Hand-over after the visit to an embroidery machine dealer. He supplies small contract embroiderers who decorate sari and evening-wear cloth. He sells machines singly, each to a named workshop, and expects 60 a year.

He needs a six-head, nine-needle flat-bed embroidery machine with a twin sequin feeder on each side of each head.

**Work**
- Cloth comes as whole panels up to 2.2 m wide. Cloth, backing and clips weigh up to 5 kg.
- Motifs repeat every 400 mm, which fixes the head spacing. Each head must cover 400 mm across, so that motifs join, and 700 mm front to back, with sequins too.
- 1,000 stitches a minute at 3 mm stitch length; 800 sequins a minute.
- First to last colour within 1.5 s.
- Thread ends are cut by the machine. A broken thread must be noticed, and any one head must be able to mend its motif while the others hold off.
- Two shifts a day.

**Must take**
- DBxK5 needles, size L bobbins, 5,000 m thread cones, and sequins of 3 to 7 mm on strip.

**Site**
- Indoor workshops, often upstairs: 2,000 kg at most.
- Floor space 5.2 by 2.3 m. Operators thread it from the floor, so nothing above 1.85 m.
- Single-phase 230 V, 2.2 kW. Compressed air at 6 bar is available.
- CE marking. Emergency stops within reach at front and rear. If power or air fails, nothing may drop onto the cloth.

**Our means**
- We are a general machine builder: turning, milling, gear cutting, grinding, sheet metal, welding, woodwork, printing and painting. Regular suppliers do castings, forgings, stampings, plastic and rubber mouldings, extrusions, springs, heat treatment, plating and circuit boards.

The designer's answer:

**What the stitch rate asks**

I size the shafts for 1,200 rpm, so that they have something in hand at 1,000. All needles enter together. At an assumed 60 N each, half way down a 50 mm stroke, the shaft needs 6 × 60 × 0.025 = 9.0 N m. The other hard case is the cloth, which must move and stop while the needles are out, about 30 ms at 1,000 rpm. For the table I take a person leaning on its edge with 500 N.

**Letting a deep panel pass behind the needles**

To cover the field, the cloth frame travels 800 mm front to back, and its rear edge reaches 866 mm behind the needles. Heads on C-shaped arms would need throats that deep. Instead, one beam spans the table on two pedestals, and the heads hang on its front.

The beam is a 200 × 300 × 10 tube over 4,030 mm. With about 140 kg of heads and thread, its first frequency in vertical bending, the way the needles shake it, is (π/2)√(EI/mL⁴) = 46 Hz, against 20 stitches a second. A 200 × 200 × 8 tube comes to 30 Hz. Front to back the beam has about 34 Hz. The second harmonic at 40 Hz is near both, so this needs a test. At 1,000 rpm it is 33 Hz and meets the 34 Hz, so the beam must be stiffer front to back, which adds mass.

The stand is sawn tube and laser-cut plate, welded. Head and hook pads are milled after welding, which takes out the distortion. The 25 mm plywood table stands on 66 props, sawn to bring it level with the needle plates.

**One line of shafts for six heads**

A 4.8 N m servo drives the lower shaft 2:1 by toothed belt, giving 9.6 N m. A second belt drives the upper shaft 1:1. Bevel gears turn the hooks at twice shaft speed. Ground flats in one line time all cams.

Both shafts are 15 mm bar. With 1.5 N m taken at each head, the upper one twists ΣTL/GJ = 16.7/398 = 0.042 rad, or 2.4°, at the sixth head. The load peaks at mid-stroke, while the hook takes the thread 21° past the bottom, where all 2.4° would shift the needle by 0.5 mm. Whether hook six still catches the loop must be tested at full speed.

**Fifty millimetres of stroke from a small eccentric**

A direct eccentric would need 25 mm of throw and a diameter of 2 × (25 + 7.5 + 2.5) = 70 mm to surround the shaft. I use 10 mm of throw on a 40 mm eccentric. A rocker, driven at 40 mm and taken off at 100 mm, multiplies the movement by 2.5.

The needle bar and what moves with it weigh about 140 g and see 0.025 × 125.7² = 395 m/s² at 1,200 rpm, or 55 N. The rod therefore carries at most about (60 + 55) × 2.5 = 290 N. Rod, rocker and link are 7075 aluminium to keep them light. The eccentric runs in a 6808 ball bearing, whose rating of about 4.9 kN gives (4,900/290)³ × 10⁶/72,000 = 67,000 hours, even if that load never let up. The small joints have oil-soaked bronze bushes.

Casings are sand-cast iron, 360 a year, parted at the middle round one core, with 1.2° of draft and 9 mm side walls. Bearing seats and faces are then milled.

**Nine colours, and heads that can hold off**

Each needle case is a milled aluminium block on a short profile rail. One rod ties the six cases to a screw drive. Cases and feeders weigh about 55 kg, so 200 N gives 3.6 m/s², and the full 120 mm takes 120/150 + 0.04 = 0.84 s. A grooved cam would also index them, but the screw's positions can be corrected in software.

A plastic jaw picks up the selected needle bar. A small stepper in each head twists the jaw aside, with a blade as long as the stroke, so a head can skip any number of stitches. Sensors watch all nine threads of each head. For cutting, one bar works six knives under the needle plates.

**Moving the cloth**

One aluminium frame, 2,470 × 820 mm inside, holds the panel. Frame, cloth and carriages come to about 17 kg. A 3 mm stitch in 30 ms needs 4 × 0.003/0.03² = 13.3 m/s², or 227 N, plus about 30 N of friction. A 9 N m stepper on a 19.1 mm pulley radius gives 470 N at standstill, and I rate it at 300 N when moving. Rotor, cross shaft and pulleys, which speed up too, are still to be added. Longer stitches must run slower.

A single Y belt would let so long a frame skew. Two belts, 1,930 mm apart, are joined by a cross shaft.

**Two feeders that don't fit side by side**

A feeder lying sideways reaches 216 mm from the middle of its needle case. Two facing each other need 432 mm, and the heads stand 400 mm apart. So only the right one lies sideways. The left one stands in front of the case and feeds to the rear.

Each carries two strips, one over the other, pushed by stepper cranks. The needle clamp strikes the cutter, which needs no drive. A push and return is 45° of crank, or 25 ms at 1,800°/s, out of 75 ms at 800 a minute.

Air cylinders of 16 mm bore lift the feeders with 90 to 100 N at 5 bar; a feeder weighs some 25 N. A valve without current lifts its feeder, and pilot check valves hold it up without air.

**What 60 machines a year decides**

- Take-up levers (3,240 a year), reels (1,440) and tension panels (360) are moulded.
- Console shells, one a machine, are printed.
- Guards, brackets and feeder plates are laser-cut, and bent where needed.
- Hooks, gears, belts, guides, motors, cylinders and the cabinet's controls are bought. The head boards are made to our layout.

**Leads and hoses**

A cabinet under the table feeds the motors from behind the stand. One harness a head runs along the beam and hangs in a loop to the moving case. Each head's board drives its own steppers and valves.

**Building and servicing**

The order is stand, cabinet, frame drives, hook bases, lower shaft, table and frame, heads, upper shaft, needle cases, feeders, thread rack, console. Bobbins are reached under loose covers. A needle case comes off alone. The shafts draw out to the left and are 2.7 m long, so a workshop needs that room for a repair. For the lower one, the rear left table board must come off. With the machine that makes 7.3 m, against 5.2 m: can the dealer's workshops clear it?

**Check against the brief**

- Panel 2.2 m: met, 2,470 mm inside the frame. It is clipped at front and rear; only its backing can reach the clips at both sides. Cloth of 5 kg: included in the frame drive.
- Field 400 × 700: met, 440 × 790 between the limit switches. A lowered feeder can't pass over the frame's bars, which costs about 38 mm at the front and at the right of head six, and up to 2 mm at the other sides. About 400 × 750 remains for sequins, with no width to spare.
- 1,000 stitches a minute at 3 mm: the servo meets it on paper, 28 N m at the shaft against a 9.0 N m peak. The frame drive isn't shown; if its turning parts bring it past 300 N, it needs a stronger motor. The beam doesn't meet it yet; to be tested.
- 800 sequins a minute: to be tested.
- Sequins of 3 to 7 mm: the 7 mm stroke only just reaches the largest, with nothing over for the pawl to drop into the next hole, and each size needs its own strip plate. Only 5 mm is worked out; the rest are to be tested. Rod slots and crank swing must grow by what that drop takes, to be found on 7 mm strip; each push then lasts longer.
- Colour change in 1.5 s: met on paper, 0.84 s.
- Cutting, thread-break detection and single-head mending: provided, to be tested.
- Two shifts: the eccentrics' ball bearings hold on paper, some 4,000 days of 16 hours; the other bearings and the wear of the bushes are to be tested.
- Needles, bobbins and cones: met, with 1.7 mm bores for 1.62 mm shanks, hooks for size L, and pins 80 mm apart for 54 mm cones.
- Mass 2,000 kg: met by estimate, about 1,600 kg.
- Floor 5.2 × 2.3 m: met in use, 4.64 × 2.05 m with the frame at its ends; the room to draw out a shaft is still to be settled with the dealer. Height 1.85 m: met, 1.65 m.
- 2.2 kW: to be tested. Main shaft 1.2 kW, frame 0.3 kW and the 24 V supply's 0.6 kW leave little for losses if they peak together. Losses will exceed the 0.1 kW left, so the controller must hold the shaft to 1,000 rpm: 9.6 × 104.7 = 1.0 kW leaves 0.3 kW. Whether that covers the losses must be measured with all drives loaded.
- Emergency stops: not met between the buttons, two in front 3.1 m apart, one on the belt guard and one at the rear. A pull-wire stop must run along both edges.
- Nothing drops: met for the feeders when power or supply air fails. A burst hose can still drop one, as the check valves sit in the valve blocks; they must move onto the cylinders. Springs hold idle needle bars and presser feet up; their forces are still to be worked out.
- CE marking: to be assessed. No axis has a brake, so the shafts coast after a stop. A stop also lifts any lowered feeder, which the risk assessment must accept. A resistor must brake the servo as its power is cut, and gaps that close as a feeder lifts must be covered or kept too wide to pinch. None of the changes that these notes ask for is in the model yet, and all of them hold up its release.

One more weak spot is the middle of the table's front edge, which runs 500 mm past its last props. Over 1 m of board, a 500 N lean bends it Pa²(a + b)/3EI, about 3 mm, with the props b = 250 mm apart. The bearers there must carry props nearer the edge.

design.py (build123d, millimetres) builds the pieces and their assembly, and ends with product, the parts list, where each made piece names the folder of its shop programs. Its other words: bodies: what moves as one, the first standing still; joins: how the copies of a body hold; joints: a tree, each at 0 in the pose drawn; stops: copies that meet at the end of a range; loops: pins that close a linkage; couples: gears, screws, belts and cables; followers: pushed along until they touch; springs: their two ends; cables: drawn only; order: each copy with the way it comes from, and how far; show: about six seconds of the product at work; bends: pressed aside as the other moves; yearly: how many are made in a year; spec: the ratings, loads, sizes and flows of such a product; drives: what moves each axis; tools: tool points with their payload. Part 1 of 7:

FILE: design.py
"""Six-head, nine-needle flat-bed embroidery machine with a twin sequin feeder on each side of each head."""
import math
from collections import defaultdict

from build123d import *


UP, DOWN, RIGHT, LEFT, REAR, FRONT = (Vector(v) for v in [(0, 0, 1), (0, 0, -1), (1, 0, 0), (-1, 0, 0), (0, 1, 0), (0, -1, 0)])
CUT, KEEP, STANDING = Mode.SUBTRACT, Mode.INTERSECT, (Align.CENTER, Align.CENTER, Align.MIN)
PITCH = {3: 0.5, 4: 0.7, 5: 0.8, 6: 1, 8: 1.25, 10: 1.5, 16: 2}  # ISO 261 coarse threads
CLEAR = {3: 3.4, 4: 4.5, 5: 5.5, 6: 6.6, 8: 9, 10: 11}  # ISO 273 clearance holes
CLINCH = {3: 4.2, 4: 5.4, 6: 8.7}  # holes for self-clinching nuts
PRESS, RUN, BUSH_RUN = 0.03, 0.04, 0.02  # a pin's excess in a press fit, its play in a running fit, and in a sintered bush (f7)
KEYWAYS = {14: (5, 3), 15: (5, 3), 19: (6, 3.5)}  # DIN 6885 by shaft: the key's size, and its depth in the shaft
SEATS = {688: 16, 6802: 23.99, 6902: 27.99, 6002: 31.99, 6808: 51.98}  # bores for ISO 15 ball bearings: N7, and H7 for the clamped 688
SHOULDERS, LEAD_IN, FLAT = {688: 13, 6802: 20, 6902: 24, 6002: 28}, 0.5, 0.5  # the hole behind a seat, its chamfer, and the depth of a shaft's flats
EDGE_BREAK = 0.4  # on the cut edges that a hand meets, where a piece is too large for the tumbler

# ---- The machine: x along the beam, the needles on y = 0, z from the floor
HEAD_PITCH, HEADS = 400, 6
HEAD_X = [(k - (HEADS - 1) / 2) * HEAD_PITCH for k in range(HEADS)]
TABLE_Z, TABLE_T, TABLE_END, TABLE_FRONT, TABLE_REAR = 845, 25, 2300, -842, 1150
TABLE_UNDER = TABLE_Z - TABLE_T
PROP_HOLE, PROP_SINK, WEAR_END, WEAR_SCREW = 9, (20, 8), -170, -13
SEAM_Y, SEAM_SCREWS = (-780, -130), [(x, y) for x in (-25, 25) for y in range(-755, -154, 200)]
BEAM_Y, BEAM_Z, BEAM_DEEP, BEAM_HIGH, BEAM_WALL, BEAM_END = 170, 970, 200, 300, 10, 2100
BEAM_TOP = BEAM_Z + BEAM_HIGH

# ---- Stand
STAND_X, LEG, LEG_Y = 2015, 150, (-215, 515)
FOOT_X, FOOT_Y, FOOT_Z, LEVELLER_IN, FOOT_PAD_T = 2000, (-490, 790), (75, 175), 50, 16
SILL_Y, SILL_W, SILL_H, SILL_TOP, SILL_END = (-135, 365), 150, 200, 315, 1890
DECK_Y, DECK_T, OPENING_X = (-60, 290), 6, (-660, -190)
BED_Z, BED_TOP, BED_END, BED_W, REAR_BED_Y = 645, 745, 1940, 200, 385
UPRIGHT_X, REAR_UPRIGHT_X = (-810, -40, 730), (-1770, -860, -90, 680, 1770)
OUTRIGGER_X, OUTRIGGER_TIP, OUTRIGGER_Z = (1160, 1710), (-660, -765), 720
BRACE_ANGLE, BRACE_Z = 57, 235
STRUT_X, STRUT_Y, STRUT_TOP, STRUT_ANGLE, STRUT_KNEE = 950, -75, 490, 40, -372
STRUT_RAIL_Y, STUB_L, STRUT_BOLTS = (-780, -420), 302, [(x, y) for x in (-54, 54) for y in (-118, -5)]
BEARER_X, BEARER_Y, BEARER_L, BEARER = [x - 64 for x in HEAD_X + [HEAD_X[-1] + HEAD_PITCH]], -400, 350, 40
REAR_BEARER_X, REAR_BEARER_Y, REAR_PROP_Y = (64, 460, 840, 1260), (110, 1035), (150, 570, 995)
END_BEARER_X, END_BEARER_Y, BED_PROP_X = (STAND_X + LEG / 2, 2280), (-250, -30, 120, 555), 1850
PEDESTAL_Y, PEDESTAL_TOP = (-115, 515), 945
PROP_IN, PROP_ROOT, PROP_PAIR = 40, 60, 100  # a table prop stands this far from the tip of its tube, from its root, and from its twin
LEDGE_X, LEDGE_Y, LEDGE_T = 1290, (5, 230), 10

# ---- Frame drives: s along the rail, t across it, heights from the base plate's top
FIELD_X, FIELD_Y, FRAME_AT = 450, 800, (-190, -235)
FRAME_IN, FRAME_W, FRAME_GROOVE, FRAME_SCREWS, GLIDE_T = (2470, 820), 56, 39, 18, 3
FRAME_RIDGE, FRAME_WEB, CLOTH_CLIPS = (12, 16), 6, (range(-1050, 1051, 300), (-200, 200))
TONGUE, ROLLER_GAP, TONGUE_Z, GROOVE_W, ROLLER_STAGGER, FRAME_NOTCHES = 160, 25, 15, 19.4, 0.19, [168 * k for k in range(-7, 8)]
Y_UNIT_X, X_UNIT_X, UNIT_T = 965, 1000, 8
CAR_FROM, CAR_HALF, IDLER_S, RAIL_S, PULLEY_PAST = 209, 32, 150, 170, 86
BELT_T, BELT_W, BELT_THICK, AXLE_H, BLOCK_T, MOTOR_T = 40, 25, 1.8, 21.5, (1, 57), 122
BELT_SET, CLAMP_TEETH, SPACER_L, PULLEY_KEY, COUPLING_KEY, COUPLING_T = 3, 12, 3.5, 25, 16, MOTOR_T - 46
STUB_T, CROSS_D, SLEEVE_SCREWS = (-30, COUPLING_T + 19), 20, [(14, 5, z) for z in (-18, -7, 7, 18)]
CAR_H, CAR_PLATE_T, STOP_T, SWITCH_T, BLOCK_SCREW = 28, 12, -18, -36, 22
SWITCH_H, SWITCH_GAP = 27, 1  # an inductive switch, and the gap to what it senses
CAR_HOLES = [(s, t) for s in (-13, 13) for t in (-13, 13)]  # size 15 carriage
CLAMP_HOLES, POST_HOLES = [(0, BELT_T - 17), (0, BELT_T + 17)], [(-24, 0), (24, 0)]
REAR_OUTRIGGER_X, REAR_OUTRIGGER_L = (-1710, -Y_UNIT_X - 15, Y_UNIT_X - 15, 1710), 600

# ---- Main drive at the left end
SHAFT_D, SHAFT_LEFT, DRIVE_X, DRIVE_T, MAIN_MOTOR = 15, -1880, -1792, 12, (220, 688.6)
SMALL_TEETH, LARGE_TEETH, BELT_PITCH, BELT_X = 24, 48, 5, (DRIVE_X - 28.5, DRIVE_X - 69)  # HTD 5M
BELT_IDLER, IDLER_W, STEADY_X, JOIN_X = (129, 85), 34, DRIVE_X + 80, DRIVE_X + 122
SERVO_PILOT, SERVO_HOLES = 95, 92  # 110 mm servo flange
RING_SCREWS = (-20, 20)  # over and under each bearing of the drive plate
GUARD_X, GUARD_Y, GUARD_Z, GUARD_SCREWS, STOP_BUTTON = (-1900, -1630), 30, (846, 1120), (900, 1060), (-65, -20)
GUARD_REAR, REAR_GUARD_SCREWS, LOW_GUARD_SCREWS = 160, (875, 945), (765, 800)
MOTOR_GUARD_AT, MOTOR_GUARD, MOTOR_GUARD_SCREWS, GUARD_BUSH = (GUARD_X[0], 196.5, 716.5), (190, 196), (-66, 14), (-30, 20)

# ---- A head: x from the sewing needle, (y, z) from the hole in the needle plate
UPPER, LOWER = (110, 200), (80, -22)
SEAT_T, SEAT_STOCK = 6, 10  # the pads that carry heads and hook bases, as milled on the welded stand and as welded on
CASING_W, CASING_IN, CASING_FRONT, CASING_BACK, CASING_FOOT, CASING_TOP, CASING_STEP, EAR_T = 42, 33, 23, BEAM_Y - SEAT_T, 75, 284, 259, 14
CASING_BOLTS, CASING_DOWELS = [(x, z) for x in (-53, 53) for z in (166, 252)], [(-53, 209), (53, 209)]
THROW, ECCENTRIC_D, ECCENTRIC_HUB, HUB_L, RING_D, RING_W = 10, 40, 43, 8, 52, 7  # a 6808 bearing runs on each eccentric
LEVER_T, PIVOT_D, PIN_D, BUSH_WALL, FORK_STRIP = 6, 8, 5, 2, 1.5
ROCKER_AT, ROCKER_MID, ROCKER_L, ROD_L, LINK_L = (150, 145), 40, 100, 55, 27
PRESSER_AT, DWELL, DWELL_PHASE, TAKEUP_AT, TAKEUP_PHASE = (110, 122), 76, 5, (100, 272), -60
PRESSER_FINGER, DRIVER_Z = (-10, -3), (114, 138)
LINK_X, ROCKER_X, TAKEUP_X, NEEDLE_STROKE, FOOT_STROKE, HUB_FLAT = 7.2, 13.4, -4.5, 50.1, 20.3, (-28, 23)
GUIDE_Y, GUIDE_D, GUIDE_Z, SLIDER_PIN_Y, SLIDER_W, STUD_Z = 32, 8, (76, 232), 46, 7, (189, 195)
JAW_TURN, JAW_H, JAW_HUB, JAW_HUB_H, JAW_SEAT, JAW_LEGS = 32, 17, 11, 15.9, STUD_Z[1] + 2.5, [(-3, 13, 0.4), (-16, -2.2, 2)]
JUMP_AT, JUMP_AIM, JUMP_TURN, JUMP_X, BLADE_Y, BLADE_Z, BLADE_W = (65, 218), -132, 22, -29.5, (25.4, 28.4), (147.5, 199), 14
RAIL_Z, RAIL_L, RAIL_HOLES, PAD_Z, PAD_HOLES, PAD_T = 215, 220, (-37.5, -12.5, 12.5, 37.5), 79.5, (-16, 16), 3.5
LOCK_T, LOCK_FRONT, LOCK_GAP, LOCK_HOLES = 6, 43, (-12, 2.5), [(-37.5, 66), (37.5, 66)]
LID_HOLES, OILER_AT = [(-20, 158.5), (20, 158.5)], (-ROCKER_X - LEVER_T / 2, 112)
SHAFT_COVER, SHAFT_COVER_Z, SHAFT_COVER_IN = [(BEAM_Y, 268), (BEAM_Y, 245), (94, 220), (94, 180), (BEAM_Y - 1, 155)], 258, 60
COVER_SPANS = list(zip([GUARD_X[1] + 1] + [x + CASING_W + 1 for x in HEAD_X], [x - CASING_W - 1 for x in HEAD_X]))
HOLDER_SCREWS, HOLDER_Y, HOLDER_Z = [(-7, 41), (7, 41)], (14, 23), (30, 32)
NEMA17, NEMA23, NEMA34 = 31, 47.14, 69.6  # hole pitches of the motor flanges

# ---- Needle case: x from its middle
NEEDLES, NEEDLE_PITCH, SELECTED = 9, 15, 1
NEEDLE_X = [(k - NEEDLES // 2) * NEEDLE_PITCH for k in range(NEEDLES)]
CASE_SHIFT = -NEEDLE_X[SELECTED]
CASE_W, CASE_Y, CASE_Z, WINDOW_Z, STILE_X = 76, 10, (80, 229), (92, 201), 72
CHEEK_T, CHEEK_FRONT, CHEEK_TOP, CHEEK_SCREWS = 6, -26, 305, (105, 185)
CHEEK_X = CASE_W + CHEEK_T
BAR_D, BAR_Z, CLIP_Z, CLAMP_Z, NEEDLE_TIP = 7, (68, 302), 298, 66, 36
NEEDLE_L, NEEDLE_SHANK = 38.5, 1.62  # needle system DBxK5
FOOT_T, SOLE_Z, TAB_Z, SOLE_HOLE, TAB_HOLE = 1.2, 21.2, 125, 3.2, BAR_D + 0.3
LEVER_AT, LEVER_EYE, NOSE_AT, NOSE_D, FORK_GAP = (30, 262), (-73, 1.7), (46, 262), 6, 6.3
LEVER_HUB, LEVER_SHIM, LEVER_PLAY = NEEDLE_PITCH - 0.05, 1, 0.5  # the nine hubs lie end to end, with this play in all
COLOUR_ROD, ROD_CLAMP_SCREW, ROD_CLAMP_T = (33, 243), (21, 243), 10
EYELET, UPPER_EYE, UPPER_EYE_WAY, LOWER_EYE = 3.4, (CHEEK_FRONT - 7, 185), Vector(0, -2, 3).normalized(), (CHEEK_FRONT - 7.5, 74)
KEEPER_Z, KEEPER_LIP, KEEPER_RELIEF, SLOTTED_Z, COVER_SCREWS = 88, (13, 16, 77), (65, 0.3), 165, (160, 259)
CARRIAGE_HOLES = [(s, t) for s in (-7.5, 7.5) for t in (-10, 10)]  # miniature 12 carriage
MINI_H, CASE_CARRIAGES = 13, (-30, 30)
CASE_SCREWS = [(x + s, RAIL_Z + t) for x in CASE_CARRIAGES for s, t in CARRIAGE_HOLES]
FEEDER_SCREWS = [(-20, 145), (-20, 245)]

# ---- Tension panel: x across, y up its slope, z out of its face
PANEL_AT, PANEL_LEAN, PANEL_W, PANEL_L, PANEL_DEEP, PANEL_WALL = (-8, 311), 22, 220, 216, 32, 3
TENSIONERS = [(44 * k - 66, 46) for k in range(4)] + [(44 * k - 88, 93) for k in range(5)]
SENSORS, PRETENSIONERS = ([(24 * k - 96, y) for k in range(NEEDLES)] for y in (168, 193))
PANEL_BOSSES, PANEL_FEET, PANEL_RIB_X = [(x, y) for x in (-98, 98) for y in (30, 135)], (-42, -53), 86
HEAD_SWITCH, HEAD_LAMP, LEAD_WAYS, STUD_L = (-78, 16), (73, 16), [(x, 56) for x in (-60, 0, 60)], 8
BOARD, BOARD_Y, BOARD_HOLES, BOARD_T = (170, 70), 108, [(-80, -30), (-80, 30), (80, -30), (80, 30), (33, -30), (-33, 21)], 1.6
HEAD_PLUGS, SENSOR_PITCH = {"left 1": -67, "left 2": -51, "jump": -15, "valves": 0, "harness": 15, "right 2": 51, "right 1": 67}, 12

# ---- Hook base
BASE_W, BASE_Y, BASE_Z, BASE_FRONT, GEAR_ROOM, RELIEF_Z = 38, (-30, 108), (-46, -2.5), 24, (22, 54, 102, -41), -4.7
BASE_POSTS, POST_D, PLATE_SCREWS = [(-30, 17), (-30, 57), (30, 57)], 14, [(30, -22), (-30, 100)]
HOOK_SEAT, HOOK_RETAINER, HOOK_SHAFT_Y, WHEEL_SCREW, PINION_SCREW = 23, 11.3, 13, 15, 21
PLATE_W, PLATE_Y, HATCH_Y, HATCH_LAP = 42, (-36, 114), -150, 8
KNIFE_SCREWS, FINGER_SCREWS = [(-30, -8), (-30, 2)], [(30, -8), (30, 2)]
TRIM_Y, TRIM_Z, TRIM_LEFT, TRIM_TRAVEL, TRIM_SCREWS = 39, (-9.6, -4.6), -1150, 16, (-17, -9)
KNIFE_T, KNIFE_EDGE, KNIFE_DROP, KNIFE_BEVEL = 0.8, -4, 0.55, 25
TRIM_MOTOR, TRIM_STOPS = (-1290, TRIM_Y, -60), [(TRIM_LEFT + x, TRIM_Y + 26) for x in (-8, TRIM_TRAVEL + 20)]
TRIM_SWITCH = (TRIM_LEFT - 8, 12)
BEVEL_MODULE, BEVEL_TEETH, BEVEL_FACE = 1, (32, 16), 5
PICKER_AT, PICKER_D, PICKER_RANGE, PICKER_SCREWS, PICKER_MOTOR_X = (-22, -62), 8, (-60, 14), (-5, 5), -1120
PICKER_BEARING_X, PICKER_FEET = -30, (-12, 12)
ENCODER_EARS, ENCODER_SCREWS = 23, [(84, -24), (84, 18)]

# ---- Thread catcher and colour drive
CATCHER_Y, CATCHER_Z, CATCHER_TRAVEL, CATCHER_GUIDES, CATCHER_MOTOR_Y = 86, 55, 25, (-800, 800), 242
CATCHER_TUBE, CATCHER_WALL, CATCHER_BUSH_Y, CATCHER_BUSH_L = 30, 3, 198, 29
CATCHER_CLIP_Y = CATCHER_BUSH_Y + CATCHER_BUSH_L + CATCHER_TRAVEL
CATCHER_SWITCH = (CATCHER_GUIDES[1], CATCHER_Y + CATCHER_TUBE + SWITCH_GAP + SWITCH_H, CATCHER_Z + 20)
COLOUR_MOTOR, NUT_PLATE_X, SCREW_LEAD, NUT_HOLES = (1527, 50, 195), 1480, 8, 11
COLOUR_RANGE = (NEEDLE_X[SELECTED] - NEEDLE_X[-1], NEEDLE_X[SELECTED] - NEEDLE_X[0])
COLOUR_STOPS = [(NUT_PLATE_X + COLOUR_RANGE[0] - 8, 76), (NUT_PLATE_X + COLOUR_RANGE[1] + 20, 76)]
COLOUR_SWITCH = (NUT_PLATE_X + COLOUR_RANGE[1] + 20, 45)
HOUSING_X, HOUSING_Y, HOUSING_H, JUNCTION_X, JUNCTION_H = (1300, 1537), 20, 130, (1767, 1950), 107
JUNCTION_EAR, JUNCTION_SCREWS = 75, [(-42, 30), (-42, 94)]

# ---- Sequin feeders: r from the needle, h from the plate, lowered; a and n along and across the sloping foot
FOOT_AT, FOOT_SLOPE, FOOT_W, FEED_STROKE, CRANK_L = (4.5, 4), 18, 10, 7, 18
FEED_MOTORS, FOOT_SCREWS, FOOT_DOWELS = [(78, 36), (130, 50)], [(108, 8), (120, 8)], [(40, 8), (58, 8)]
CUTTER_AT, CUTTER_T, CUTTER_TURN, SPRING_SPREAD, STRIP_SCREWS = (23, -3), 1.2, 10, 105, [(35, 6.5), (114, 0)]
CUTTER_REACH, CUTTER_TOP, CUTTER_REST = 25.02, 12.7, 2.9
STRIP_TIP, STRIP_BEVEL, STRIP_WAY, WAYS_MEET, WAY_ANGLE, WAY_FLOORS = -1.6, 45, 5.4, -4.2, 2.2, (1.7, 1.5)  # for 5 mm sequins, 0.18 thick
PAWL_TIP, PAWL_D, PAWL_L, PAWL_SLOPE, FELT = 71.5, 0.5, 22, 15, (104, 110, 4.6)
STRIP_GUIDE, FEED_PLATE_T = (130, 58), 6
LEFT_LIFT, RIGHT_LIFT = 80, 20
LEFT_RAIL, LEFT_ANCHOR, LEFT_FRONT = (-42, 200), (11, 103), -165
LEFT_ARM, LEFT_ARM_LEAN, RIGHT_ARM, RIGHT_ARM_LEAN = (-103, 270), 28, (-29.5, 217), 36
FRONT_SCREWS = [(-103.5, 190), (-103.5, 215), (-103.5, 240), (-73, 185), (-73, 262)]
RIGHT_CARRIAGE, RIGHT_ANCHOR, RIGHT_BRACKET_Y, RIGHT_T = (113, 152), (163, 140), -3, 5
RIGHT_SLOPE = 65  # the right rail leans, so that the raised feeder stands clear of the needle clamp and the thread catcher
LIFT_PIN_D, SPOOL_D, SPOOL_NECK, SPOOL_FLANGE = 6, 24, 8, 3
ANCHOR_REACH, ROD_EYE, MOUNT_SCREWS = 29, 30, 11
ARM_L, ARM_T, ARM_JOG, ARM_SCREWS, REEL_D, REEL_W = 175, 4, 20, (0, 16), 172, 16
SPINDLE_HUB, BRAKE_FELT, REEL_WASHER, REEL_SPRING, REEL_FILLET = 10, 2, 1.6, 9, 1
TAPE_R, REEL_HUB, REEL_FLANGE, REEL_Z = 68, 20, (2.3, 1.5), [SPINDLE_HUB + BRAKE_FELT + REEL_W / 2 + k * (REEL_W + REEL_WASHER) for k in range(2)]
REEL_SEAT = REEL_Z[1] + REEL_W / 2 + BRAKE_FELT + 1

# ---- Thread rack
POST_X, POST_Y, SHELF_Z, SHELF_Y, RACK_X, RACK_Z = (-1220, -420, 380, 1180), 270, 1315, (165, 420), (-1250, 1210), 1625
RACK_ARM_Y, RACK_RAIL_Y, RACK_KNOB_Z, RACK_KNOB_PITCH, RACK_EYE_Z, RACK_T = (150, 420), (182, 244, 354), 1566, 40, 18, 4
RAIL_FACE = 19
CONES = [(80 * k - 150, 215) for k in range(5)] + [(80 * k - 110, 330) for k in range(4)]

# ---- Console: x across, y up its face, z toward the operator, from the middle of the screen
CONSOLE_AT, CONSOLE_TURN, CONSOLE_LEAN = (1917, -247, 1347), -12, 17
CONSOLE_W, CONSOLE_Y, CONSOLE_DEEP, CONSOLE_FACE, CHIN_Y, SHELL_WALL = 158, (-237, 126), 88, 122, -313, 3
SCREEN, SCREEN_HOLES = (211, 158), [(x, y) for x in (-112, 112) for y in (-70, 70)]  # 10.4 inch panel
KEY_ROWS, KEY_COLUMNS, KEY_PAD = (-148, -171, -194, -217), (-84, -54, -24, 6, 38), (84, -176)
KEY_BOARD, KEY_BOARD_AT, KEY_BOARD_Z = (236, 96), (0, -182), -12
KEY_BOARD_HOLES = [(x, y) for x in (-108, -39, 22, 112) for y in (-22.5, 22.5)]
CONSOLE_BOSSES, CHIN_SCREWS = [(x, y) for x in (-146, 146) for y in (-220, 85)], [(-90, -50), (90, -50)]
NECK_Y, NECK_REACH, NECK_D, NECK_BEND, FLANGE_HOLES = -190, 260, 25, 50, [(-26, 0), (26, 0)]

# ---- Boxes under the table, start bar
BOX_AT, BOX_SIZE, BOX_LEGS, BOX_FEET = (466, 240), (160, 290, 282), 18, [(x, y) for x in (-90, 90) for y in (-130, 30)]
TRANSFORMER_FEET = [(x, y) for x in (-55, 55) for y in (-100, 30)]
CABINET_AT, CABINET_SIZE, CABINET_FEET = (1425, 185), (550, 270, 310), [(x, y) for x in (-292, 292) for y in (-65, 65)]
DOOR_SCREWS = [(x, z) for x in (-240, 240) for z in (-143, 143)]
GEAR = {"Servo amplifier": (-205, 0, 80, 180, 180), "X driver": (-120, 20, 55, 150, 100), "Y driver": (-55, 20, 55, 150, 100),
        "Power supply": (10, 0, 50, 215, 115), "Controller": (108, 20, 130, 170, 50), "Contactor": (222, 60, 45, 100, 85), "Fuse block": (186, 50, 22, 70, 60)}  # x, z, sizes
CABINET_FAN, EARTH_AT, CABINET_PORTS = (220, -70), (60, -115), [(-120, -105), (-55, -105), (115, -105), (-165, -113)]
BACK_T, MAINS_GLAND, CABINET_EARTH, DECK_EARTHS = 4, (165, -120), -312, [(1060, 290), (BOX_AT[0] + 90, BOX_AT[1] - 30)]
START_BAR, START_X, HANGER_X, SWITCH_BOX_X = (-810, 768), (-1150, 1050), (-900, 150), 1135
SWITCH_BOX_SCREWS, HANGER_SCREW = [(-64, 40), (64, 40)], -16
STOP_X, STOP_Y, STOP_DROP, STOP_SCREWS = (-1250, 1850), -830, 45, [(-24, 25), (24, 25)]  # emergency stops under the table's edge
APRON_X, APRON_Y, APRON_SCREWS, APRON_STOP_Z = (-1310, 1060), 950, (970, 1020), 740
APRON_AT = (sum(APRON_X) / 2, (APRON_Y + TABLE_REAR) / 2, OUTRIGGER_Z - 27)
VALVE_AT, REGULATOR_Z = (-170, 1210), 540


# ==== Helpers: places and plane geometry
def at(x=0, y=0, z=0, way=UP, side=None):
    """A place whose z points along way; if way is level, its y points up."""
    way = Vector(way)
    return Location(Plane((x, y, z), side or (RIGHT if abs(way.Z) > 0.999 else UP.cross(way)), way))


def polar(origin, length, angle, across=0):
    c, s = math.cos(math.radians(angle)), math.sin(math.radians(angle))
    return origin[0] + length * c - across * s, origin[1] + length * s + across * c


def heading(a, b):
    return math.degrees(math.atan2(b[1] - a[1], b[0] - a[0]))


def square(pitch, about=(0, 0)):
    return [(about[0] + i * pitch / 2, about[1] + j * pitch / 2) for i, j in ((-1, -1), (1, 1), (-1, 1), (1, -1))]


def both_sides(points):
    return [(s * x, y) for s in (-1, 1) for x, y in points]


def bush_seat(bore):
    return bore + 2 * BUSH_WALL - BUSH_RUN


def on_foot(a, n):
    """A point of the feeder's sloping foot, as (r, h)."""
    return polar(FOOT_AT, a, FOOT_SLOPE, n)


def beside(corners, gap, closed=False):
    """The same corners moved to the left of their way by gap."""
    moved = []
    for k, c in enumerate(corners):
        before, after = heading(corners[k - 1], c), heading(c, corners[(k + 1) % len(corners)])
        if not closed:
            before, after = (after if k == 0 else before), (before if k == len(corners) - 1 else after)
        turn = (after - before + 180) % 360 - 180
        moved.append((*polar(c, gap / math.cos(math.radians(turn / 2)), before + turn / 2 + 90), turn))
    return moved


# The linkages as they stand with the shaft parked
ROCKER_SPAN = math.dist(ROCKER_AT, UPPER)
ROCKER_ANGLE = heading(ROCKER_AT, UPPER) + math.degrees(math.acos((ROCKER_SPAN**2 + ROCKER_MID**2 - (ROD_L - THROW) ** 2) / (2 * ROCKER_SPAN * ROCKER_MID)))
ROD_PIN, ROCKER_TIP = polar(ROCKER_AT, ROCKER_MID, ROCKER_ANGLE), polar(ROCKER_AT, ROCKER_L, ROCKER_ANGLE)
SLIDER_PIN = (SLIDER_PIN_Y, ROCKER_TIP[1] + math.sqrt(LINK_L**2 - (ROCKER_TIP[0] - SLIDER_PIN_Y) ** 2))
NEEDLE_PHASE = heading(ROD_PIN, UPPER)
PRESSER_SPAN = math.dist(PRESSER_AT, UPPER)
PRESSER_PHASE = -math.degrees(math.asin(THROW / PRESSER_SPAN))
PRESSER_RISE = (GUIDE_Y - PRESSER_AT[0]) * math.tan(math.radians(PRESSER_PHASE))
PRESSER_PINS = [PRESSER_AT[1] + PRESSER_RISE + (face + s * (PIN_D + 1 + RUN) / 2) / math.cos(math.radians(PRESSER_PHASE)) for face, s in zip(PRESSER_FINGER, (-1, 1))]
NEEDLE_CAM, TAKEUP_CAM = (polar(UPPER, THROW, phase) for phase in (NEEDLE_PHASE, TAKEUP_PHASE))
JUMP_STOP = polar(JUMP_AT, 35, JUMP_AIM + JUMP_TURN, 5.5)
CUTTER_AIM = heading(CUTTER_AT, FOOT_DOWELS[0])
CRANK_SWING = math.degrees(math.asin(FEED_STROKE / 2 / CRANK_L))
LEFT_RAISED = polar((0, 0), LEFT_LIFT, 135)
LEFT_CARRIAGE, LEFT_MOUNT = polar(LEFT_RAIL, LEFT_LIFT / 2, 135), polar(LEFT_ANCHOR, LEFT_LIFT + ROD_EYE, 135)
RIGHT_TRAVEL = RIGHT_LIFT / math.sin(math.radians(RIGHT_SLOPE))
RIGHT_RAISED, RIGHT_RAIL = polar((0, 0), RIGHT_TRAVEL, RIGHT_SLOPE), polar(RIGHT_CARRIAGE, RIGHT_TRAVEL / 2, RIGHT_SLOPE)
RIGHT_RAIL_SCREWS = [polar(RIGHT_RAIL, s, RIGHT_SLOPE) for s in (-25, 25)]
RIGHT_CARRIAGE_SCREWS = [polar(RIGHT_CARRIAGE, s, RIGHT_SLOPE, t) for s, t in CARRIAGE_HOLES]
LIFT_PIN = (RIGHT_ANCHOR[0] + RIGHT_RAISED[0] / 2, RIGHT_ANCHOR[1])
PANEL = Pos(0, *PANEL_AT) * Rot(90 - PANEL_LEAN, 0, 0)
CONSOLE = Pos(*CONSOLE_AT) * Rot(0, 0, CONSOLE_TURN) * Rot(90 - CONSOLE_LEAN, 0, 0)
WIDE_KEYS = [(x, y) for x in KEY_COLUMNS[1:-1] for y in KEY_ROWS]
ROUND_KEYS = [(x, y) for x in KEY_COLUMNS[::4] for y in KEY_ROWS] + [(x, KEY_ROWS[-1]) for x in (70, 100)] + [polar(KEY_PAD, 18, 90 * k) for k in range(4)] + [KEY_PAD]
KEY_COLOURS = ["Blue"] * 3 + ["Grey"] + ["Green"] * 3 + ["Red", "Grey", "Grey"] + ["Blue"] * 5
KEYS = {**dict.fromkeys(WIDE_KEYS, "Wide key"), **{p: colour + " key" for p, colour in zip(ROUND_KEYS, KEY_COLOURS)}}
NECK_TOP = (CONSOLE * Pos(0, NECK_Y, -CONSOLE_DEEP - 9)).position
NECK_FOOT = polar((NECK_TOP.X, NECK_TOP.Y), NECK_REACH, 90 + CONSOLE_TURN)
SHORT_PROPS = ([(x, y) for x in BEARER_X for y in (BEARER_Y + PROP_IN, BEARER_Y + BEARER_L - PROP_ROOT)]
               + both_sides([(STRUT_X, STRUT_RAIL_Y[0] + PROP_IN), (STRUT_X, STRUT_RAIL_Y[1] - PROP_ROOT)] + [(x, y) for x in REAR_BEARER_X for y in REAR_PROP_Y]))
LONG_PROPS = both_sides([(x, y) for x, tip in zip(OUTRIGGER_X, OUTRIGGER_TIP) for y in (tip + PROP_IN, -BED_W / 2 - PROP_ROOT)]
                        + [(OUTRIGGER_X[1], y) for y in (OUTRIGGER_TIP[1] + PROP_IN + PROP_PAIR, REAR_BED_Y + 50 + PROP_ROOT, REAR_BED_Y + 50 + REAR_OUTRIGGER_L - PROP_IN)]
                        + [(END_BEARER_X[1] - PROP_IN, y) for y in END_BEARER_Y] + [(BED_PROP_X, REAR_BED_Y)])


# ==== Helpers: sketches and features
def outline(corners):
    """A sketch through corners (x, y) or (x, y, fillet radius)."""
    ends = []
    for k, (c, (_, _, turn)) in enumerate(zip(corners, beside(corners, 0, True))):
        r, way = (c[2] if len(c) > 2 and abs(turn) > 0.01 else 0), heading(corners[k - 1], c)
        reach = r * math.tan(math.radians(abs(turn) / 2))
        crown = polar(c, r / math.cos(math.radians(turn / 2)) - r, way + turn / 2 + math.copysign(90, turn))
        ends.append((polar(c, -reach, way), crown, polar(c, reach, way + turn), r))
    with BuildSketch() as sketch:
        with BuildLine():
            for k, (start, crown, end, r) in enumerate(ends):
                if math.dist(ends[k - 1][2], start) > 1e-6:
                    Line(ends[k - 1][2], start)
                if r:
                    ThreePointArc(start, crown, end)
        make_face()
    return sketch.sketch


def oblong(x0, x1, y0, y1, r=0):
    return outline([(x0, y0, r), (x1, y0, r), (x1, y1, r), (x0, y1, r)])


def slot(d, travel, angle=0):
    """The way of a screw or pilot of diameter d that is set by travel to each side."""
    return Rot(0, 0, angle) * oblong(-d / 2 - travel, d / 2 + travel, -d / 2, d / 2, d / 2)


def folded(path, t, r=None):
    """The section of bent sheet: the metal lies t thick to the left of path, with inside radius r."""
    r, other = r or t, beside(path, t)
    near = [(*c, (r + t if o[2] > 0 else r) if o[2] else 0) for c, o in zip(path, other)]
    return outline(near + [(x, y, (r if turn > 0 else r + t) if turn else 0) for x, y, turn in other[::-1]])


def block(x0, x1, y0, y1, z0, z1, mode=Mode.ADD, r=0):
    extrude(Pos(0, 0, z0) * oblong(x0, x1, y0, y1, r), z1 - z0, mode=mode)


def bosses(d, length, points=((0, 0),), way=UP, mode=Mode.ADD):
    with Locations(*[at(*p, way=way) for p in points]):
        Cylinder(d / 2, length, align=STANDING, mode=mode)


def cones(d0, d1, length, points=((0, 0),), way=UP, mode=Mode.ADD):
    with Locations(*[at(*p, way=way) for p in points]):
        Cone(d0 / 2, d1 / 2, length, align=STANDING, mode=mode)


def holes(d, depth, points=((0, 0),), way=UP):
    bosses(d, depth, points, way, CUT)


def tapped(d, depth, points=((0, 0),), way=UP):
    """Blind threads, drilled two pitches deeper."""
    holes(d, depth, points, way)
    holes(d - PITCH[d], depth + 2 * PITCH[d], points, way)


def drilled(d, depth, points, way):
    """Blind holes with the drill's point."""
    holes(d, depth, points, way)
    cones(d, 0.2, 0.29 * d, [Vector(p) + way * depth for p in points], way, CUT)


def sunk(d, depth, points, way=DOWN):
    """Clearance holes, countersunk for ISO 10642 heads."""
    holes(CLEAR[d], depth, points, way)
    cones(2.24 * d, d, 0.62 * d, points, way, CUT)


def windows(sketch, depth, points, way=UP):
    extrude([(at(*p, way=way) * sketch).face() for p in points], depth, mode=CUT)


def bearing_seats(number, depth, through, points, way=UP):
    """Bores with a lead-in, and a shoulder for the outer ring."""
    holes(SHOULDERS[number], through, points, way)
    holes(SEATS[number], depth, points, way)
    cones(SEATS[number] + 2 * LEAD_IN, SEATS[number], LEAD_IN, points, way, CUT)


def flats(d, spans):
    """Flats on the +y side of a shaft along z."""
    for start, end in spans:
        block(-d, d, d / 2 - FLAT, d, start, end, CUT)


def turned(steps, start=0, edge=0.3):
    """Revolves steps of (diameter, length) along z, with both ends chamfered."""
    corners, z = [], start
    for d, length in steps:
        corners += [(d / 2, z), (d / 2, z + length)]
        z += length
    (r0, z0), (r1, z1) = corners[0], corners[-1]
    revolve(Plane.XZ * outline([(0, z0), (r0 - edge, z0), (r0, z0 + edge), *corners[1:-1], (r1, z1 - edge), (r1 - edge, z1), (0, z1)]), Axis.Z)


def key(d, length, middles, mode=Mode.ADD):
    """Keys, or their seats, on the -y side of a shaft along z."""
    size, deep = KEYWAYS[d]
    extrude([(at(0, deep - d / 2, z, FRONT) * slot(size, (length - size) / 2, 90)).face() for z in middles], size, mode=mode)


def keyed_bore(d, length, start):
    size, deep = KEYWAYS[d]
    holes(d, length, [(0, 0, start)])
    block(-size / 2, size / 2, deep - d / 2 - size - 0.3, 0, start, start + length, CUT)


def hollow(w, h, wall, length, start=0):
    """Rectangular steel tube (EN 10219) along z."""
    block(-w / 2, w / 2, -h / 2, h / 2, start, length, r=2 * wall)
    block(wall - w / 2, w / 2 - wall, wall - h / 2, h / 2 - wall, start, length, CUT, r=wall)


def break_edges(through, broken=True):
    """Chamfers the cut edges of sheet this thick, or the ends of a tube this long; the blank is cut without."""
    def across(edge):
        return math.isclose(edge.length, through, abs_tol=0.001)
    if broken:
        chamfer([edge for face in faces() if any(map(across, face.edges())) for edge in face.edges() if not across(edge)], EDGE_BREAK)


def mitred(w, h, wall, length, start, end):
    """A tube whose ends are sawn at these angles about its x."""
    hollow(w, h, wall, length + h, -h)
    split(bisect_by=Plane((0, 0, 0), z_dir=(0, -math.tan(math.radians(start)), 1)), keep=Keep.TOP)
    split(bisect_by=Plane((0, 0, length), z_dir=(0, -math.tan(math.radians(end)), 1)), keep=Keep.BOTTOM)


def drafted(corners, plane, height, draft=1.2, mode=Mode.ADD):
    """Raises corners (counter-clockwise) from plane, leaning in by the draft angle."""
    lean = abs(height) * math.tan(math.radians(draft))
    top = [(x, y, c[2] - math.copysign(lean, turn) if len(c) > 2 else 0) for c, (x, y, turn) in zip(corners, beside(corners, lean, True))]
    loft([(plane * outline(corners)).face(), (plane.offset(height) * outline(top)).face()], ruled=True, mode=mode)


def tray(w, h, t, left=0, right=0, low=0, high=0):
    """Sheet of w by h outside on z = 0, with flanges of these heights folded up and open corners."""
    def section(size, a, b):
        return folded([(-size / 2, a)] * bool(a) + [(-size / 2, 0), (size / 2, 0)] + [(size / 2, b)] * bool(b), t)
    x0, x1, y0, y1 = (size / 2 - (2 * t + 0.5) * bool(flange) for size, flange in ((w, left), (w, right), (h, low), (h, high)))
    if left or right:
        extrude(Plane.XZ.offset(-y1) * section(w, left, right), y0 + y1)
    if low or high:
        extrude(Plane.YZ.offset(-x0) * section(h, low, high), x0 + x1)


# ==== Stand
def make_foot_beam(broken=True):
    length = FOOT_Y[1] - FOOT_Y[0]
    with BuildPart() as p:
        hollow(200, 100, 8, length)
        break_edges(length, broken)
        holes(18, 8, [(0, -50, z) for z in (LEVELLER_IN, length - LEVELLER_IN)], REAR)
        holes(24, 8, [(0, 50, z) for z in (LEVELLER_IN, length - LEVELLER_IN)], FRONT)
    return p.part


def make_foot_pad():
    with BuildPart() as p:
        block(-30, 30, -30, 30, -FOOT_PAD_T, 0, r=5)
        holes(16, FOOT_PAD_T, way=DOWN)
    return p.part


def make_leg():
    with BuildPart() as p:
        hollow(LEG, LEG, 6, BED_Z - FOOT_Z[1])
        holes(5, 6, [(x, LEG / 2, REGULATOR_Z - FOOT_Z[1]) for x in (-32, 32)], FRONT)  # for the air regulator
    return p.part


def make_stand_rail():
    with BuildPart() as p:
        hollow(LEG, 100, 6, LEG_Y[1] - LEG_Y[0] + LEG)
    return p.part


def make_pedestal():
    with BuildPart() as p:
        hollow(LEG, 200, 8, PEDESTAL_Y[1] - PEDESTAL_Y[0])
        holes(20, LEG, [(-LEG / 2, LOWER[1], LOWER[0] - PEDESTAL_Y[0])], RIGHT)  # the lower shaft goes in here
    return p.part


def make_pedestal_cap():
    with BuildPart() as p:
        block(-72, 72, -97, 97, 0, 5, r=13)
    return p.part


def make_right_pad():
    with BuildPart() as p:
        block(-50, 50, -80, 80, 0, BEAM_Z - LEDGE_T - PEDESTAL_TOP, r=8)
    return p.part


def make_left_pad():
    with BuildPart() as p:
        block(-50, 50, -80, 80, 0, BEAM_Z - PEDESTAL_TOP, r=8)
    return p.part


def make_sill_end_plate(broken=True):
    with BuildPart() as p:
        block(SILL_Y[0] - 85, SILL_Y[1] + 85, FOOT_Z[0] + 20, SILL_TOP + 10, 0, 10, r=5)
        break_edges(10, broken)
    return p.part


def make_sill():
    with BuildPart() as p:
        hollow(SILL_W, SILL_H, 5, 2 * SILL_END)
        holes(6, 5, [(STRUT_Y + y - SILL_Y[0], SILL_H / 2, SILL_END + s * STRUT_X + x) for s in (-1, 1) for x, y in STRUT_BOLTS], FRONT)
    return p.part


def make_sill_tie():
    with BuildPart() as p:
        hollow(100, SILL_H, 5, DECK_Y[1] - DECK_Y[0])
    return p.part


def make_right_deck():
    with BuildPart() as p:
        block(OPENING_X[1], SILL_END, DECK_Y[0] - 14, DECK_Y[1] + 24, 0, DECK_T)
        for x in UPRIGHT_X[1:]:
            block(x - 50.5, x + 50.5, -100, 0.5, 0, DECK_T, CUT, r=8)
        block(STRUT_X - 66, STRUT_X + 66, -100, STRUT_Y + 11, 0, DECK_T, CUT, r=4)
        holes(6, DECK_T, [(BOX_AT[0] + x, BOX_AT[1] + y) for x, y in BOX_FEET + TRANSFORMER_FEET] + [(CABINET_AT[0] + x, CABINET_AT[1] + y) for x, y in CABINET_FEET])
        holes(4, DECK_T, DECK_EARTHS)
        holes(CLEAR[8], DECK_T, [(CABINET_AT[0] + CABINET_EARTH, CABINET_AT[1] + CABINET_FEET[1][1])])  # room for an earth screw's tip
    return p.part


def make_left_deck():
    with BuildPart() as p:
        block(-SILL_END, OPENING_X[0], DECK_Y[0] - 14, DECK_Y[1] + 24, 0, DECK_T)
        block(UPRIGHT_X[0] - 50.5, UPRIGHT_X[0] + 50.5, -100, 0.5, 0, DECK_T, CUT, r=8)
        block(-STRUT_X - 66, -STRUT_X + 66, -100, STRUT_Y + 11, 0, DECK_T, CUT, r=4)
    return p.part


def make_upright():
    with BuildPart() as p:
        hollow(100, 100, 4, BED_Z - SILL_TOP)
    return p.part


def make_rear_upright():
    with BuildPart() as p:
        hollow(80, 80, 4, BED_Z - SILL_TOP)
    return p.part


def make_outrigger_post():
    with BuildPart() as p:
        hollow(100, 100, 4, OUTRIGGER_Z - 25 - SILL_TOP)
    return p.part


def make_bed():
    with BuildPart() as p:
        hollow(BED_W, 100, 8, BED_END, -BED_END)
        holes(5, 8, [(y, 50, head + x) for head in HEAD_X for x, y in BASE_POSTS], FRONT)
        holes(6, 8, [(y, 50, x) for x, y in TRIM_STOPS], FRONT)
        holes(4, 8, [(TRIM_SWITCH[1], 50, TRIM_SWITCH[0])], FRONT)
    return p.part


def make_rear_bed():
    with BuildPart() as p:
        hollow(100, 100, 5, BED_END, -BED_END)
        holes(5, 5, [(0, 50, s * BED_PROP_X) for s in (-1, 1)], FRONT)
    return p.part


def cantilever(w, h, length, props=(PROP_ROOT,)):
    """A tube that carries a table prop near its tip, and more of them so far from its root."""
    hollow(w, h, 5, length)
    holes(5, 5, [(0, h / 2, z) for z in (*props, length - PROP_IN)], FRONT)


def tube_cap(w, h):
    block(2 - w / 2, w / 2 - 2, 2 - h / 2, h / 2 - 2, 0, 3, r=8)


def make_outrigger_cap():
    with BuildPart() as p:
        tube_cap(100, 50)
    return p.part


def make_strut_rail_cap():
    with BuildPart() as p:
        tube_cap(100, BEARER)
    return p.part


def make_stub_cap():
    with BuildPart() as p:
        tube_cap(80, 50 / math.sin(math.radians(STRUT_ANGLE)))
    return p.part


def make_stand_rail_cap():
    with BuildPart() as p:
        tube_cap(LEG, 100)
    return p.part


def make_short_outrigger():
    with BuildPart() as p:
        cantilever(100, 50, -OUTRIGGER_TIP[0] - BED_W / 2)
    return p.part


def make_long_outrigger():
    length = -OUTRIGGER_TIP[1] - BED_W / 2
    with BuildPart() as p:
        cantilever(100, 50, length, (PROP_ROOT, length - PROP_IN - PROP_PAIR))
        holes(13, 100, [(-50, 0, z) for z in (425, 500)], RIGHT)
    return p.part


def make_rear_outrigger():
    with BuildPart() as p:
        cantilever(100, 50, REAR_OUTRIGGER_L)
        holes(5, 5, [(0, -25, y - REAR_BED_Y - 50) for y in APRON_SCREWS], REAR)
    return p.part


def make_bed_tie():
    with BuildPart() as p:
        hollow(100, 50, 4, REAR_BED_Y - 50 - BED_W / 2)
    return p.part


def make_table_bearer():
    with BuildPart() as p:
        cantilever(BEARER, BEARER, BEARER_L)
    return p.part


def make_rear_bearer():
    front, rear = REAR_BEARER_Y
    with BuildPart() as p:
        cantilever(BEARER, BEARER, rear - front, [y - front for y in REAR_PROP_Y[:-1]])
    return p.part


def make_end_bearer():
    with BuildPart() as p:
        cantilever(BEARER, BEARER, END_BEARER_X[1] - END_BEARER_X[0], ())
    return p.part


def make_brace():
    with BuildPart() as p:
        mitred(100, 60, 4, (OUTRIGGER_Z - 25 - BRACE_Z) / math.sin(math.radians(BRACE_ANGLE)), BRACE_ANGLE, BRACE_ANGLE - 90)
    return p.part


def make_strut_plate():
    with BuildPart() as p:
        block(-65, 65, -133, 10, 0, 6, r=4)
        holes(CLEAR[6], 6, STRUT_BOLTS)
    return p.part


def make_strut_cheek():
    with BuildPart() as p:
        block(-125, 0, 0, STRUT_TOP - SILL_TOP - 6, 0, 6)
    return p.part


def make_strut_stub():
    with BuildPart() as p:
        mitred(80, 50, 4, STUB_L, 0, 90 - STRUT_ANGLE)
    return p.part


def make_strut():
    with BuildPart() as p:
        mitred(60, 40, 4, (BED_TOP - STRUT_TOP) / math.sin(math.radians(STRUT_ANGLE)), STRUT_ANGLE - 90, STRUT_ANGLE - 90)
    return p.part


def make_strut_rail():
    with BuildPart() as p:
        cantilever(100, BEARER, STRUT_RAIL_Y[1] - STRUT_RAIL_Y[0])
    return p.part


def make_beam(broken=True):
    middle, face = BEAM_Z + BEAM_HIGH / 2, -BEAM_DEEP / 2
    with BuildPart() as p:
        hollow(BEAM_DEEP, BEAM_HIGH, BEAM_WALL, BEAM_END, -BEAM_END)
        break_edges(2 * BEAM_END, broken)
        holes(8, BEAM_WALL, [(face, TABLE_Z + z - middle, head + x) for head in HEAD_X for x, z in CASING_BOLTS], RIGHT)
        holes(4, BEAM_WALL, [(face, VALVE_AT[1] - middle, head + VALVE_AT[0] + x) for head in HEAD_X for x in (-32, 32)], RIGHT)
        holes(4, BEAM_WALL, [(face, TABLE_Z + SHAFT_COVER_Z - middle, x) for left, right in COVER_SPANS for x in (left + SHAFT_COVER_IN, right - SHAFT_COVER_IN)], RIGHT)
        holes(4, BEAM_WALL, [(face, BEAM_Z + z - middle, JUNCTION_X[0] + x) for x, z in JUNCTION_SCREWS], RIGHT)
        holes(10, BEAM_WALL, [(0, BEAM_HIGH / 2, x) for x in POST_X], FRONT)
    return p.part


def make_beam_cap(broken=True):
    with BuildPart() as p:
        block(-96, 96, -146, 146, 0, 5, r=16)
        break_edges(5, broken)
    return p.part


def make_ledge(broken=True):
    with BuildPart() as p:
        extrude(outline([(LEDGE_X, LEDGE_Y[0], 8), (BEAM_END + 110, LEDGE_Y[0], 8), (BEAM_END + 110, 360, 8), (BED_END, 360, 8), (BED_END, LEDGE_Y[1], 8), (LEDGE_X, LEDGE_Y[1], 8)]), LEDGE_T)
        break_edges(LEDGE_T, broken)
        holes(6, LEDGE_T, [polar(NECK_FOOT, x, CONSOLE_TURN) for x, _ in FLANGE_HOLES] + COLOUR_STOPS)
        holes(4, LEDGE_T, [(sum(JUNCTION_X) / 2 + x, 100) for x in (-70, 70)] + [(x, 33) for x in (JUNCTION_X[0] + 20, JUNCTION_X[1] - 30)] + [COLOUR_SWITCH])
    return p.part


def make_levelling_foot():
    with BuildPart() as p:
        revolve(Plane.XZ * outline([(0, -35), (40, -35), (40, -30), (12, -16), (8, -16), (8, 100), (0, 100)]), Axis.Z)
        with BuildSketch():
            RegularPolygon(12, 6, major_radius=False)
        extrude(amount=-9)
    return p.part


# ==== Table
def hatch(play):
    """The rebate round the opening through which a hand changes the bobbin."""
    w = PLATE_W + HATCH_LAP - play
    return oblong(-w, w, HATCH_Y - HATCH_LAP + play, PLATE_Y[0] - 0.2 - play, 7 - play)

def table_board(side, rear):
    """One of four laminated boards, its top on z = 0; side is -1 on the left and 1 on the right."""
    def across(a, b):
        return sorted((side * a, side * b))
    heads = [x for x in HEAD_X if x * side > 0]
    block(*across(0, TABLE_END), *((TRIM_Y, TABLE_REAR) if rear else (TABLE_FRONT, TRIM_Y)), -TABLE_T, 0)
    for x in heads:
        block(x - PLATE_W - 0.5, x + PLATE_W + 0.5, HATCH_Y, PLATE_Y[1] + 0.5, -TABLE_T, 0, CUT, r=6.5)
    block(*across(STAND_X - 82, STAND_X + 82), PEDESTAL_Y[0] - 12, PEDESTAL_Y[1] + 30, -TABLE_T, 0, CUT, r=7)
    block(*across(-20, 1180), TRIM_Y - 7, TRIM_Y + 7, -TABLE_T, -4, CUT, r=6.5)  # room for the trimmer bar
    if side < 0:
        block(GUARD_X[0] + 10, GUARD_X[1] - 2, GUARD_Y - 6, 165, -TABLE_T, 0, CUT, r=7)
    if rear:
        block(*across(-20, 1800 if side < 0 else 1000), LOWER[0] - 11, LOWER[0] + 11, -TABLE_T, -12, CUT, r=7)  # and for the lower shaft
        block(side * Y_UNIT_X - 7, side * Y_UNIT_X + 7, CAR_FROM - 35, CAR_FROM + FIELD_Y + 35, -TABLE_T, 0, CUT, r=6.5)
        block(side * Y_UNIT_X - 30.2, side * Y_UNIT_X + 30.2, CAR_FROM - 55.2, CAR_FROM + FIELD_Y + 55.2, -1.5, 0, CUT, r=7)
    else:
        nose = [(68, 10), (68, 0), (55, 0, 6.5), (55, -16.5, 3)]  # backs the wear strip's flange
        extrude(Pos(side * Y_UNIT_X, TABLE_FRONT, -TABLE_T) * outline([(-x, *rest) for x, *rest in nose] + nose[::-1]), TABLE_T - 3)
        block(*across(Y_UNIT_X - 70.2, Y_UNIT_X + 70.2), TABLE_FRONT - 20, WEAR_END + 0.2, -1.5, 0, CUT, r=7)
        drilled(2.8, 26, [(side * Y_UNIT_X, TABLE_FRONT - 16.5, WEAR_SCREW)], REAR)
        windows(hatch(0), 2, [(x, 0, -2) for x in heads])
        pilots = [(x, START_BAR[0] + y) for x in HANGER_X for y in (-19, 19)] + [(SWITCH_BOX_X + x, START_BAR[0] + y) for x, y in SWITCH_BOX_SCREWS]
        pilots += SEAM_SCREWS + [(x + dx, STOP_Y + y) for x in STOP_X for dx, y in STOP_SCREWS]
        holes(2.8, 21, [(x, y, -TABLE_T) for x, y in pilots if x * side > 0])
    if side > 0 and rear:
        block(heads[-1], heads[-1] + 74, TRIM_Y - 10, LOWER[0] + 29, -TABLE_T, 0, CUT, r=7)  # encoder
        block(heads[-1], heads[-1] + 90.2, TRIM_Y - 10, LOWER[0] + 33.2, -2, 0, CUT, r=7)
        holes(2.1, 18, [(heads[-1] + x, LOWER[0] + y) for x, y in ENCODER_SCREWS], DOWN)
    if side > 0 and not rear:
        block(X_UNIT_X + CAR_FROM - 35, X_UNIT_X + CAR_FROM + FIELD_X + 35, -7, 7, -TABLE_T, 0, CUT, r=6.5)
        block(X_UNIT_X + CAR_FROM - 55.2, X_UNIT_X + CAR_FROM + FIELD_X + 55.2, -30.2, 30.2, -1.5, 0, CUT, r=7)
    props = [(x, y, 0) for x, y in SHORT_PROPS + LONG_PROPS if x * side > 0 and (y > TRIM_Y) == rear]
    holes(PROP_HOLE, TABLE_T, props, DOWN)  # wide, to set the board to the needle plates
    holes(*PROP_SINK, props, DOWN)


def make_front_left_board():
    with BuildPart() as p:
        table_board(-1, False)
    return p.part


def make_front_right_board():
    with BuildPart() as p:
        table_board(1, False)
    return p.part


def make_rear_left_board():
    with BuildPart() as p:
        table_board(-1, True)
    return p.part


def make_rear_right_board():
    with BuildPart() as p:
        table_board(1, True)
    return p.part


EDGING = [(0, 0), (-18, 0, 14), (-18, -32, 14), (0, -32)]
EDGING_VOID = [(-2.5, -2.5, 1), (-15.5, -2.5, 11.5), (-15.5, -29.5, 11.5), (-2.5, -29.5, 1)]


def edging(length):
    extrude(outline(EDGING), length)
    extrude(outline(EDGING_VOID), length, mode=CUT)


def make_middle_edging():
    with BuildPart() as p:
        edging(2 * Y_UNIT_X - 141)
    return p.part


def make_outer_edging():
    with BuildPart() as p:
        edging(TABLE_END - Y_UNIT_X - 70.5)
    return p.part


def make_end_edging():
    with BuildPart() as p:
        edging(TABLE_REAR - TABLE_FRONT)
    return p.part


def make_wear_strip(broken=True):
    with BuildPart() as p:
        extrude(Plane.YZ * folded([(WEAR_END, 0), (TABLE_FRONT - 18, 0), (TABLE_FRONT - 18, -34)], 1.5), 70, both=True)
        block(-70, 70, TABLE_FRONT - 40, WEAR_END, -40, 0, KEEP, r=8)
        break_edges(1.5, broken)
        holes(CLEAR[4], 1.5, [(0, TABLE_FRONT - 18, WEAR_SCREW)], REAR)
    return p.part


def make_hook_cover():
    with BuildPart() as p:
        extrude(hatch(0.3), 2)
        holes(20, 2, [(0, HATCH_Y + 20)])
    return p.part


def make_seam_plate(broken=True):
    with BuildPart() as p:
        block(-40, 40, *SEAM_Y, 0, 3, r=5)
        break_edges(3, broken)
        holes(CLEAR[4], 3, SEAM_SCREWS)
    return p.part


def make_screw_cap():
    with BuildPart() as p:
        turned([(PROP_SINK[0] + 0.04, 6)], -6)
        holes(PROP_SINK[0] - 3, 4.5, [(0, 0, -6)])
    return p.part


def slot_strip(travel, broken):
    block(-55, travel + 55, -30, 30, 0, 1.5, r=8)
    block(-35, travel + 35, -7, 7, 0, 1.5, CUT, r=6)
    break_edges(1.5, broken)


def make_y_slot_strip(broken=True):
    with BuildPart() as p:
        slot_strip(FIELD_Y, broken)
    return p.part


def make_x_slot_strip(broken=True):
    with BuildPart() as p:
        slot_strip(FIELD_X, broken)
    return p.part


def make_encoder_cover():
    with BuildPart() as p:
        extrude(outline([(PLATE_W + 0.5, TRIM_Y - LOWER[0]), (90, TRIM_Y - LOWER[0]), (90, 33, 7), (PLATE_W + 0.5, 33)]), -2)
        holes(3.2, 2, ENCODER_SCREWS, DOWN)
        cones(6, 3, 1.5, ENCODER_SCREWS, DOWN, CUT)
    return p.part


def spacer(d, wall, length):
    bosses(d, length)
    holes(d - 2 * wall, length)


def make_short_prop():
    with BuildPart() as p:
        spacer(16, 4, TABLE_UNDER - BED_TOP - BEARER)
    return p.part


def make_long_prop():
    with BuildPart() as p:
        spacer(16, 4, TABLE_UNDER - BED_TOP)
    return p.part


def make_start_bar():
    with BuildPart() as p:
        spacer(20, 2, START_X[1] - START_X[0])
        holes(CLEAR[4], 4, [(0, -10, START_X[1] - START_X[0] - 12)], REAR)
    return p.part


def make_bar_plug():
    with BuildPart() as p:
        turned([(20, 3), (16.04, 10)], -3, 1)
    return p.part


def make_bar_hanger():
    """The screw across its slit sets the bar's play."""
    top = TABLE_UNDER - START_BAR[1]
    half = [(10, HANGER_SCREW - 6, 3), (10, -12, 4), (14, -6, 8), (14, 12, 20), (10, top - 10, 4.5), (26, top - 10), (26, top)]
    with BuildPart() as p:
        extrude(outline(half + [(-x, *rest) for x, *rest in half[::-1]]), 20)
        holes(20.3, 20)
        block(-2.75, 2.75, -30, 0, 0, 20, CUT)
        holes(2.8, 10, [(0, HANGER_SCREW, 10)], RIGHT)
        holes(CLEAR[4], 10, [(0, HANGER_SCREW, 10)], LEFT)
        holes(CLEAR[4], 10, [(x, top - 10, 10) for x in (-19, 19)], REAR)
    return p.part


def make_bar_switch():
    top = TABLE_UNDER - START_BAR[1]
    with BuildPart() as p:
        block(-56, 56, -28, 90, -25, top, r=3)
        block(-72, 72, 25, 55, top - 10, top, r=3)
        holes(CLEAR[4], 10, [(x, y, top - 10) for x, y in SWITCH_BOX_SCREWS])
        bosses(7, 2, [(-56, y, 17) for y in (-13, 13)], LEFT)  # heads of the screws that hold its contacts
        holes(16.1, 20, [(-56, 0, 0)], RIGHT)
        holes(24, 26, [(-36, 0, 0)], RIGHT)
    return p.part


def make_bar_switch_plunger():
    with BuildPart() as p:
        bosses(15.6, 30, [(-110, 0)], RIGHT)
        bosses(15.95, 52, [(-80, 0)], RIGHT)
        bosses(22, 10, [(-28, 0)], RIGHT)
        holes(4, 12, [(-97, 0, -8)])
    return p.part


# ==== Border frame and its drives
FRAME_SECTION = [(0, 0), (FRAME_W, 0), (FRAME_W, 11, 1), *[(FRAME_GROOVE + s * GROOVE_W / 2, z) for s, z in ((1, 11), (1, 3), (-1, 3), (-1, 11))],
                 (24, 11, 1), (24, FRAME_WEB, 1), (FRAME_RIDGE[0], FRAME_WEB, 1), (*FRAME_RIDGE, 3), (0, FRAME_RIDGE[1], 3)]
FRAME_VOID = [(3, 3, 1), (9, 3, 1), (9, 13, 1), (3, 13, 1)]
CORNER_SCREWS = [(-60, FRAME_SCREWS), (-20, FRAME_SCREWS), (FRAME_SCREWS, -20), (FRAME_SCREWS, -60)]


def frame_bar(half, screws):
    """The extrusion: a ridge for the cloth clips inside, a groove for the drive rollers outside."""
    extrude(outline(FRAME_SECTION), half, both=True)
    extrude(outline(FRAME_VOID), half, both=True, mode=CUT)
    holes(4, FRAME_WEB, [(FRAME_SCREWS, 0, s * z) for s in (-1, 1) for z in screws], REAR)


def make_frame_long_bar():
    with BuildPart() as p:
        frame_bar(FRAME_IN[0] / 2, [FRAME_IN[0] / 2 + x for x, _ in CORNER_SCREWS[:2]])
        drilled(5.5, 2, [(FRAME_W, 5.5, z) for z in FRAME_NOTCHES], LEFT)  # drilled, since the bar is too long for the mill
    return p.part


def make_frame_side_bar():
    with BuildPart() as p:
        frame_bar(FRAME_IN[1] / 2 + FRAME_W, [FRAME_IN[1] / 2 + y for _, y in CORNER_SCREWS[2:]])
    return p.part


def make_frame_corner():
    with BuildPart() as p:
        extrude(outline([(-75, 2, 3), (2, 2, 3), (2, -75, 3), (54, -75, 3), (54, 54, 3), (-75, 54, 3)]), GLIDE_T)
        sunk(4, GLIDE_T, CORNER_SCREWS, UP)
    return p.part
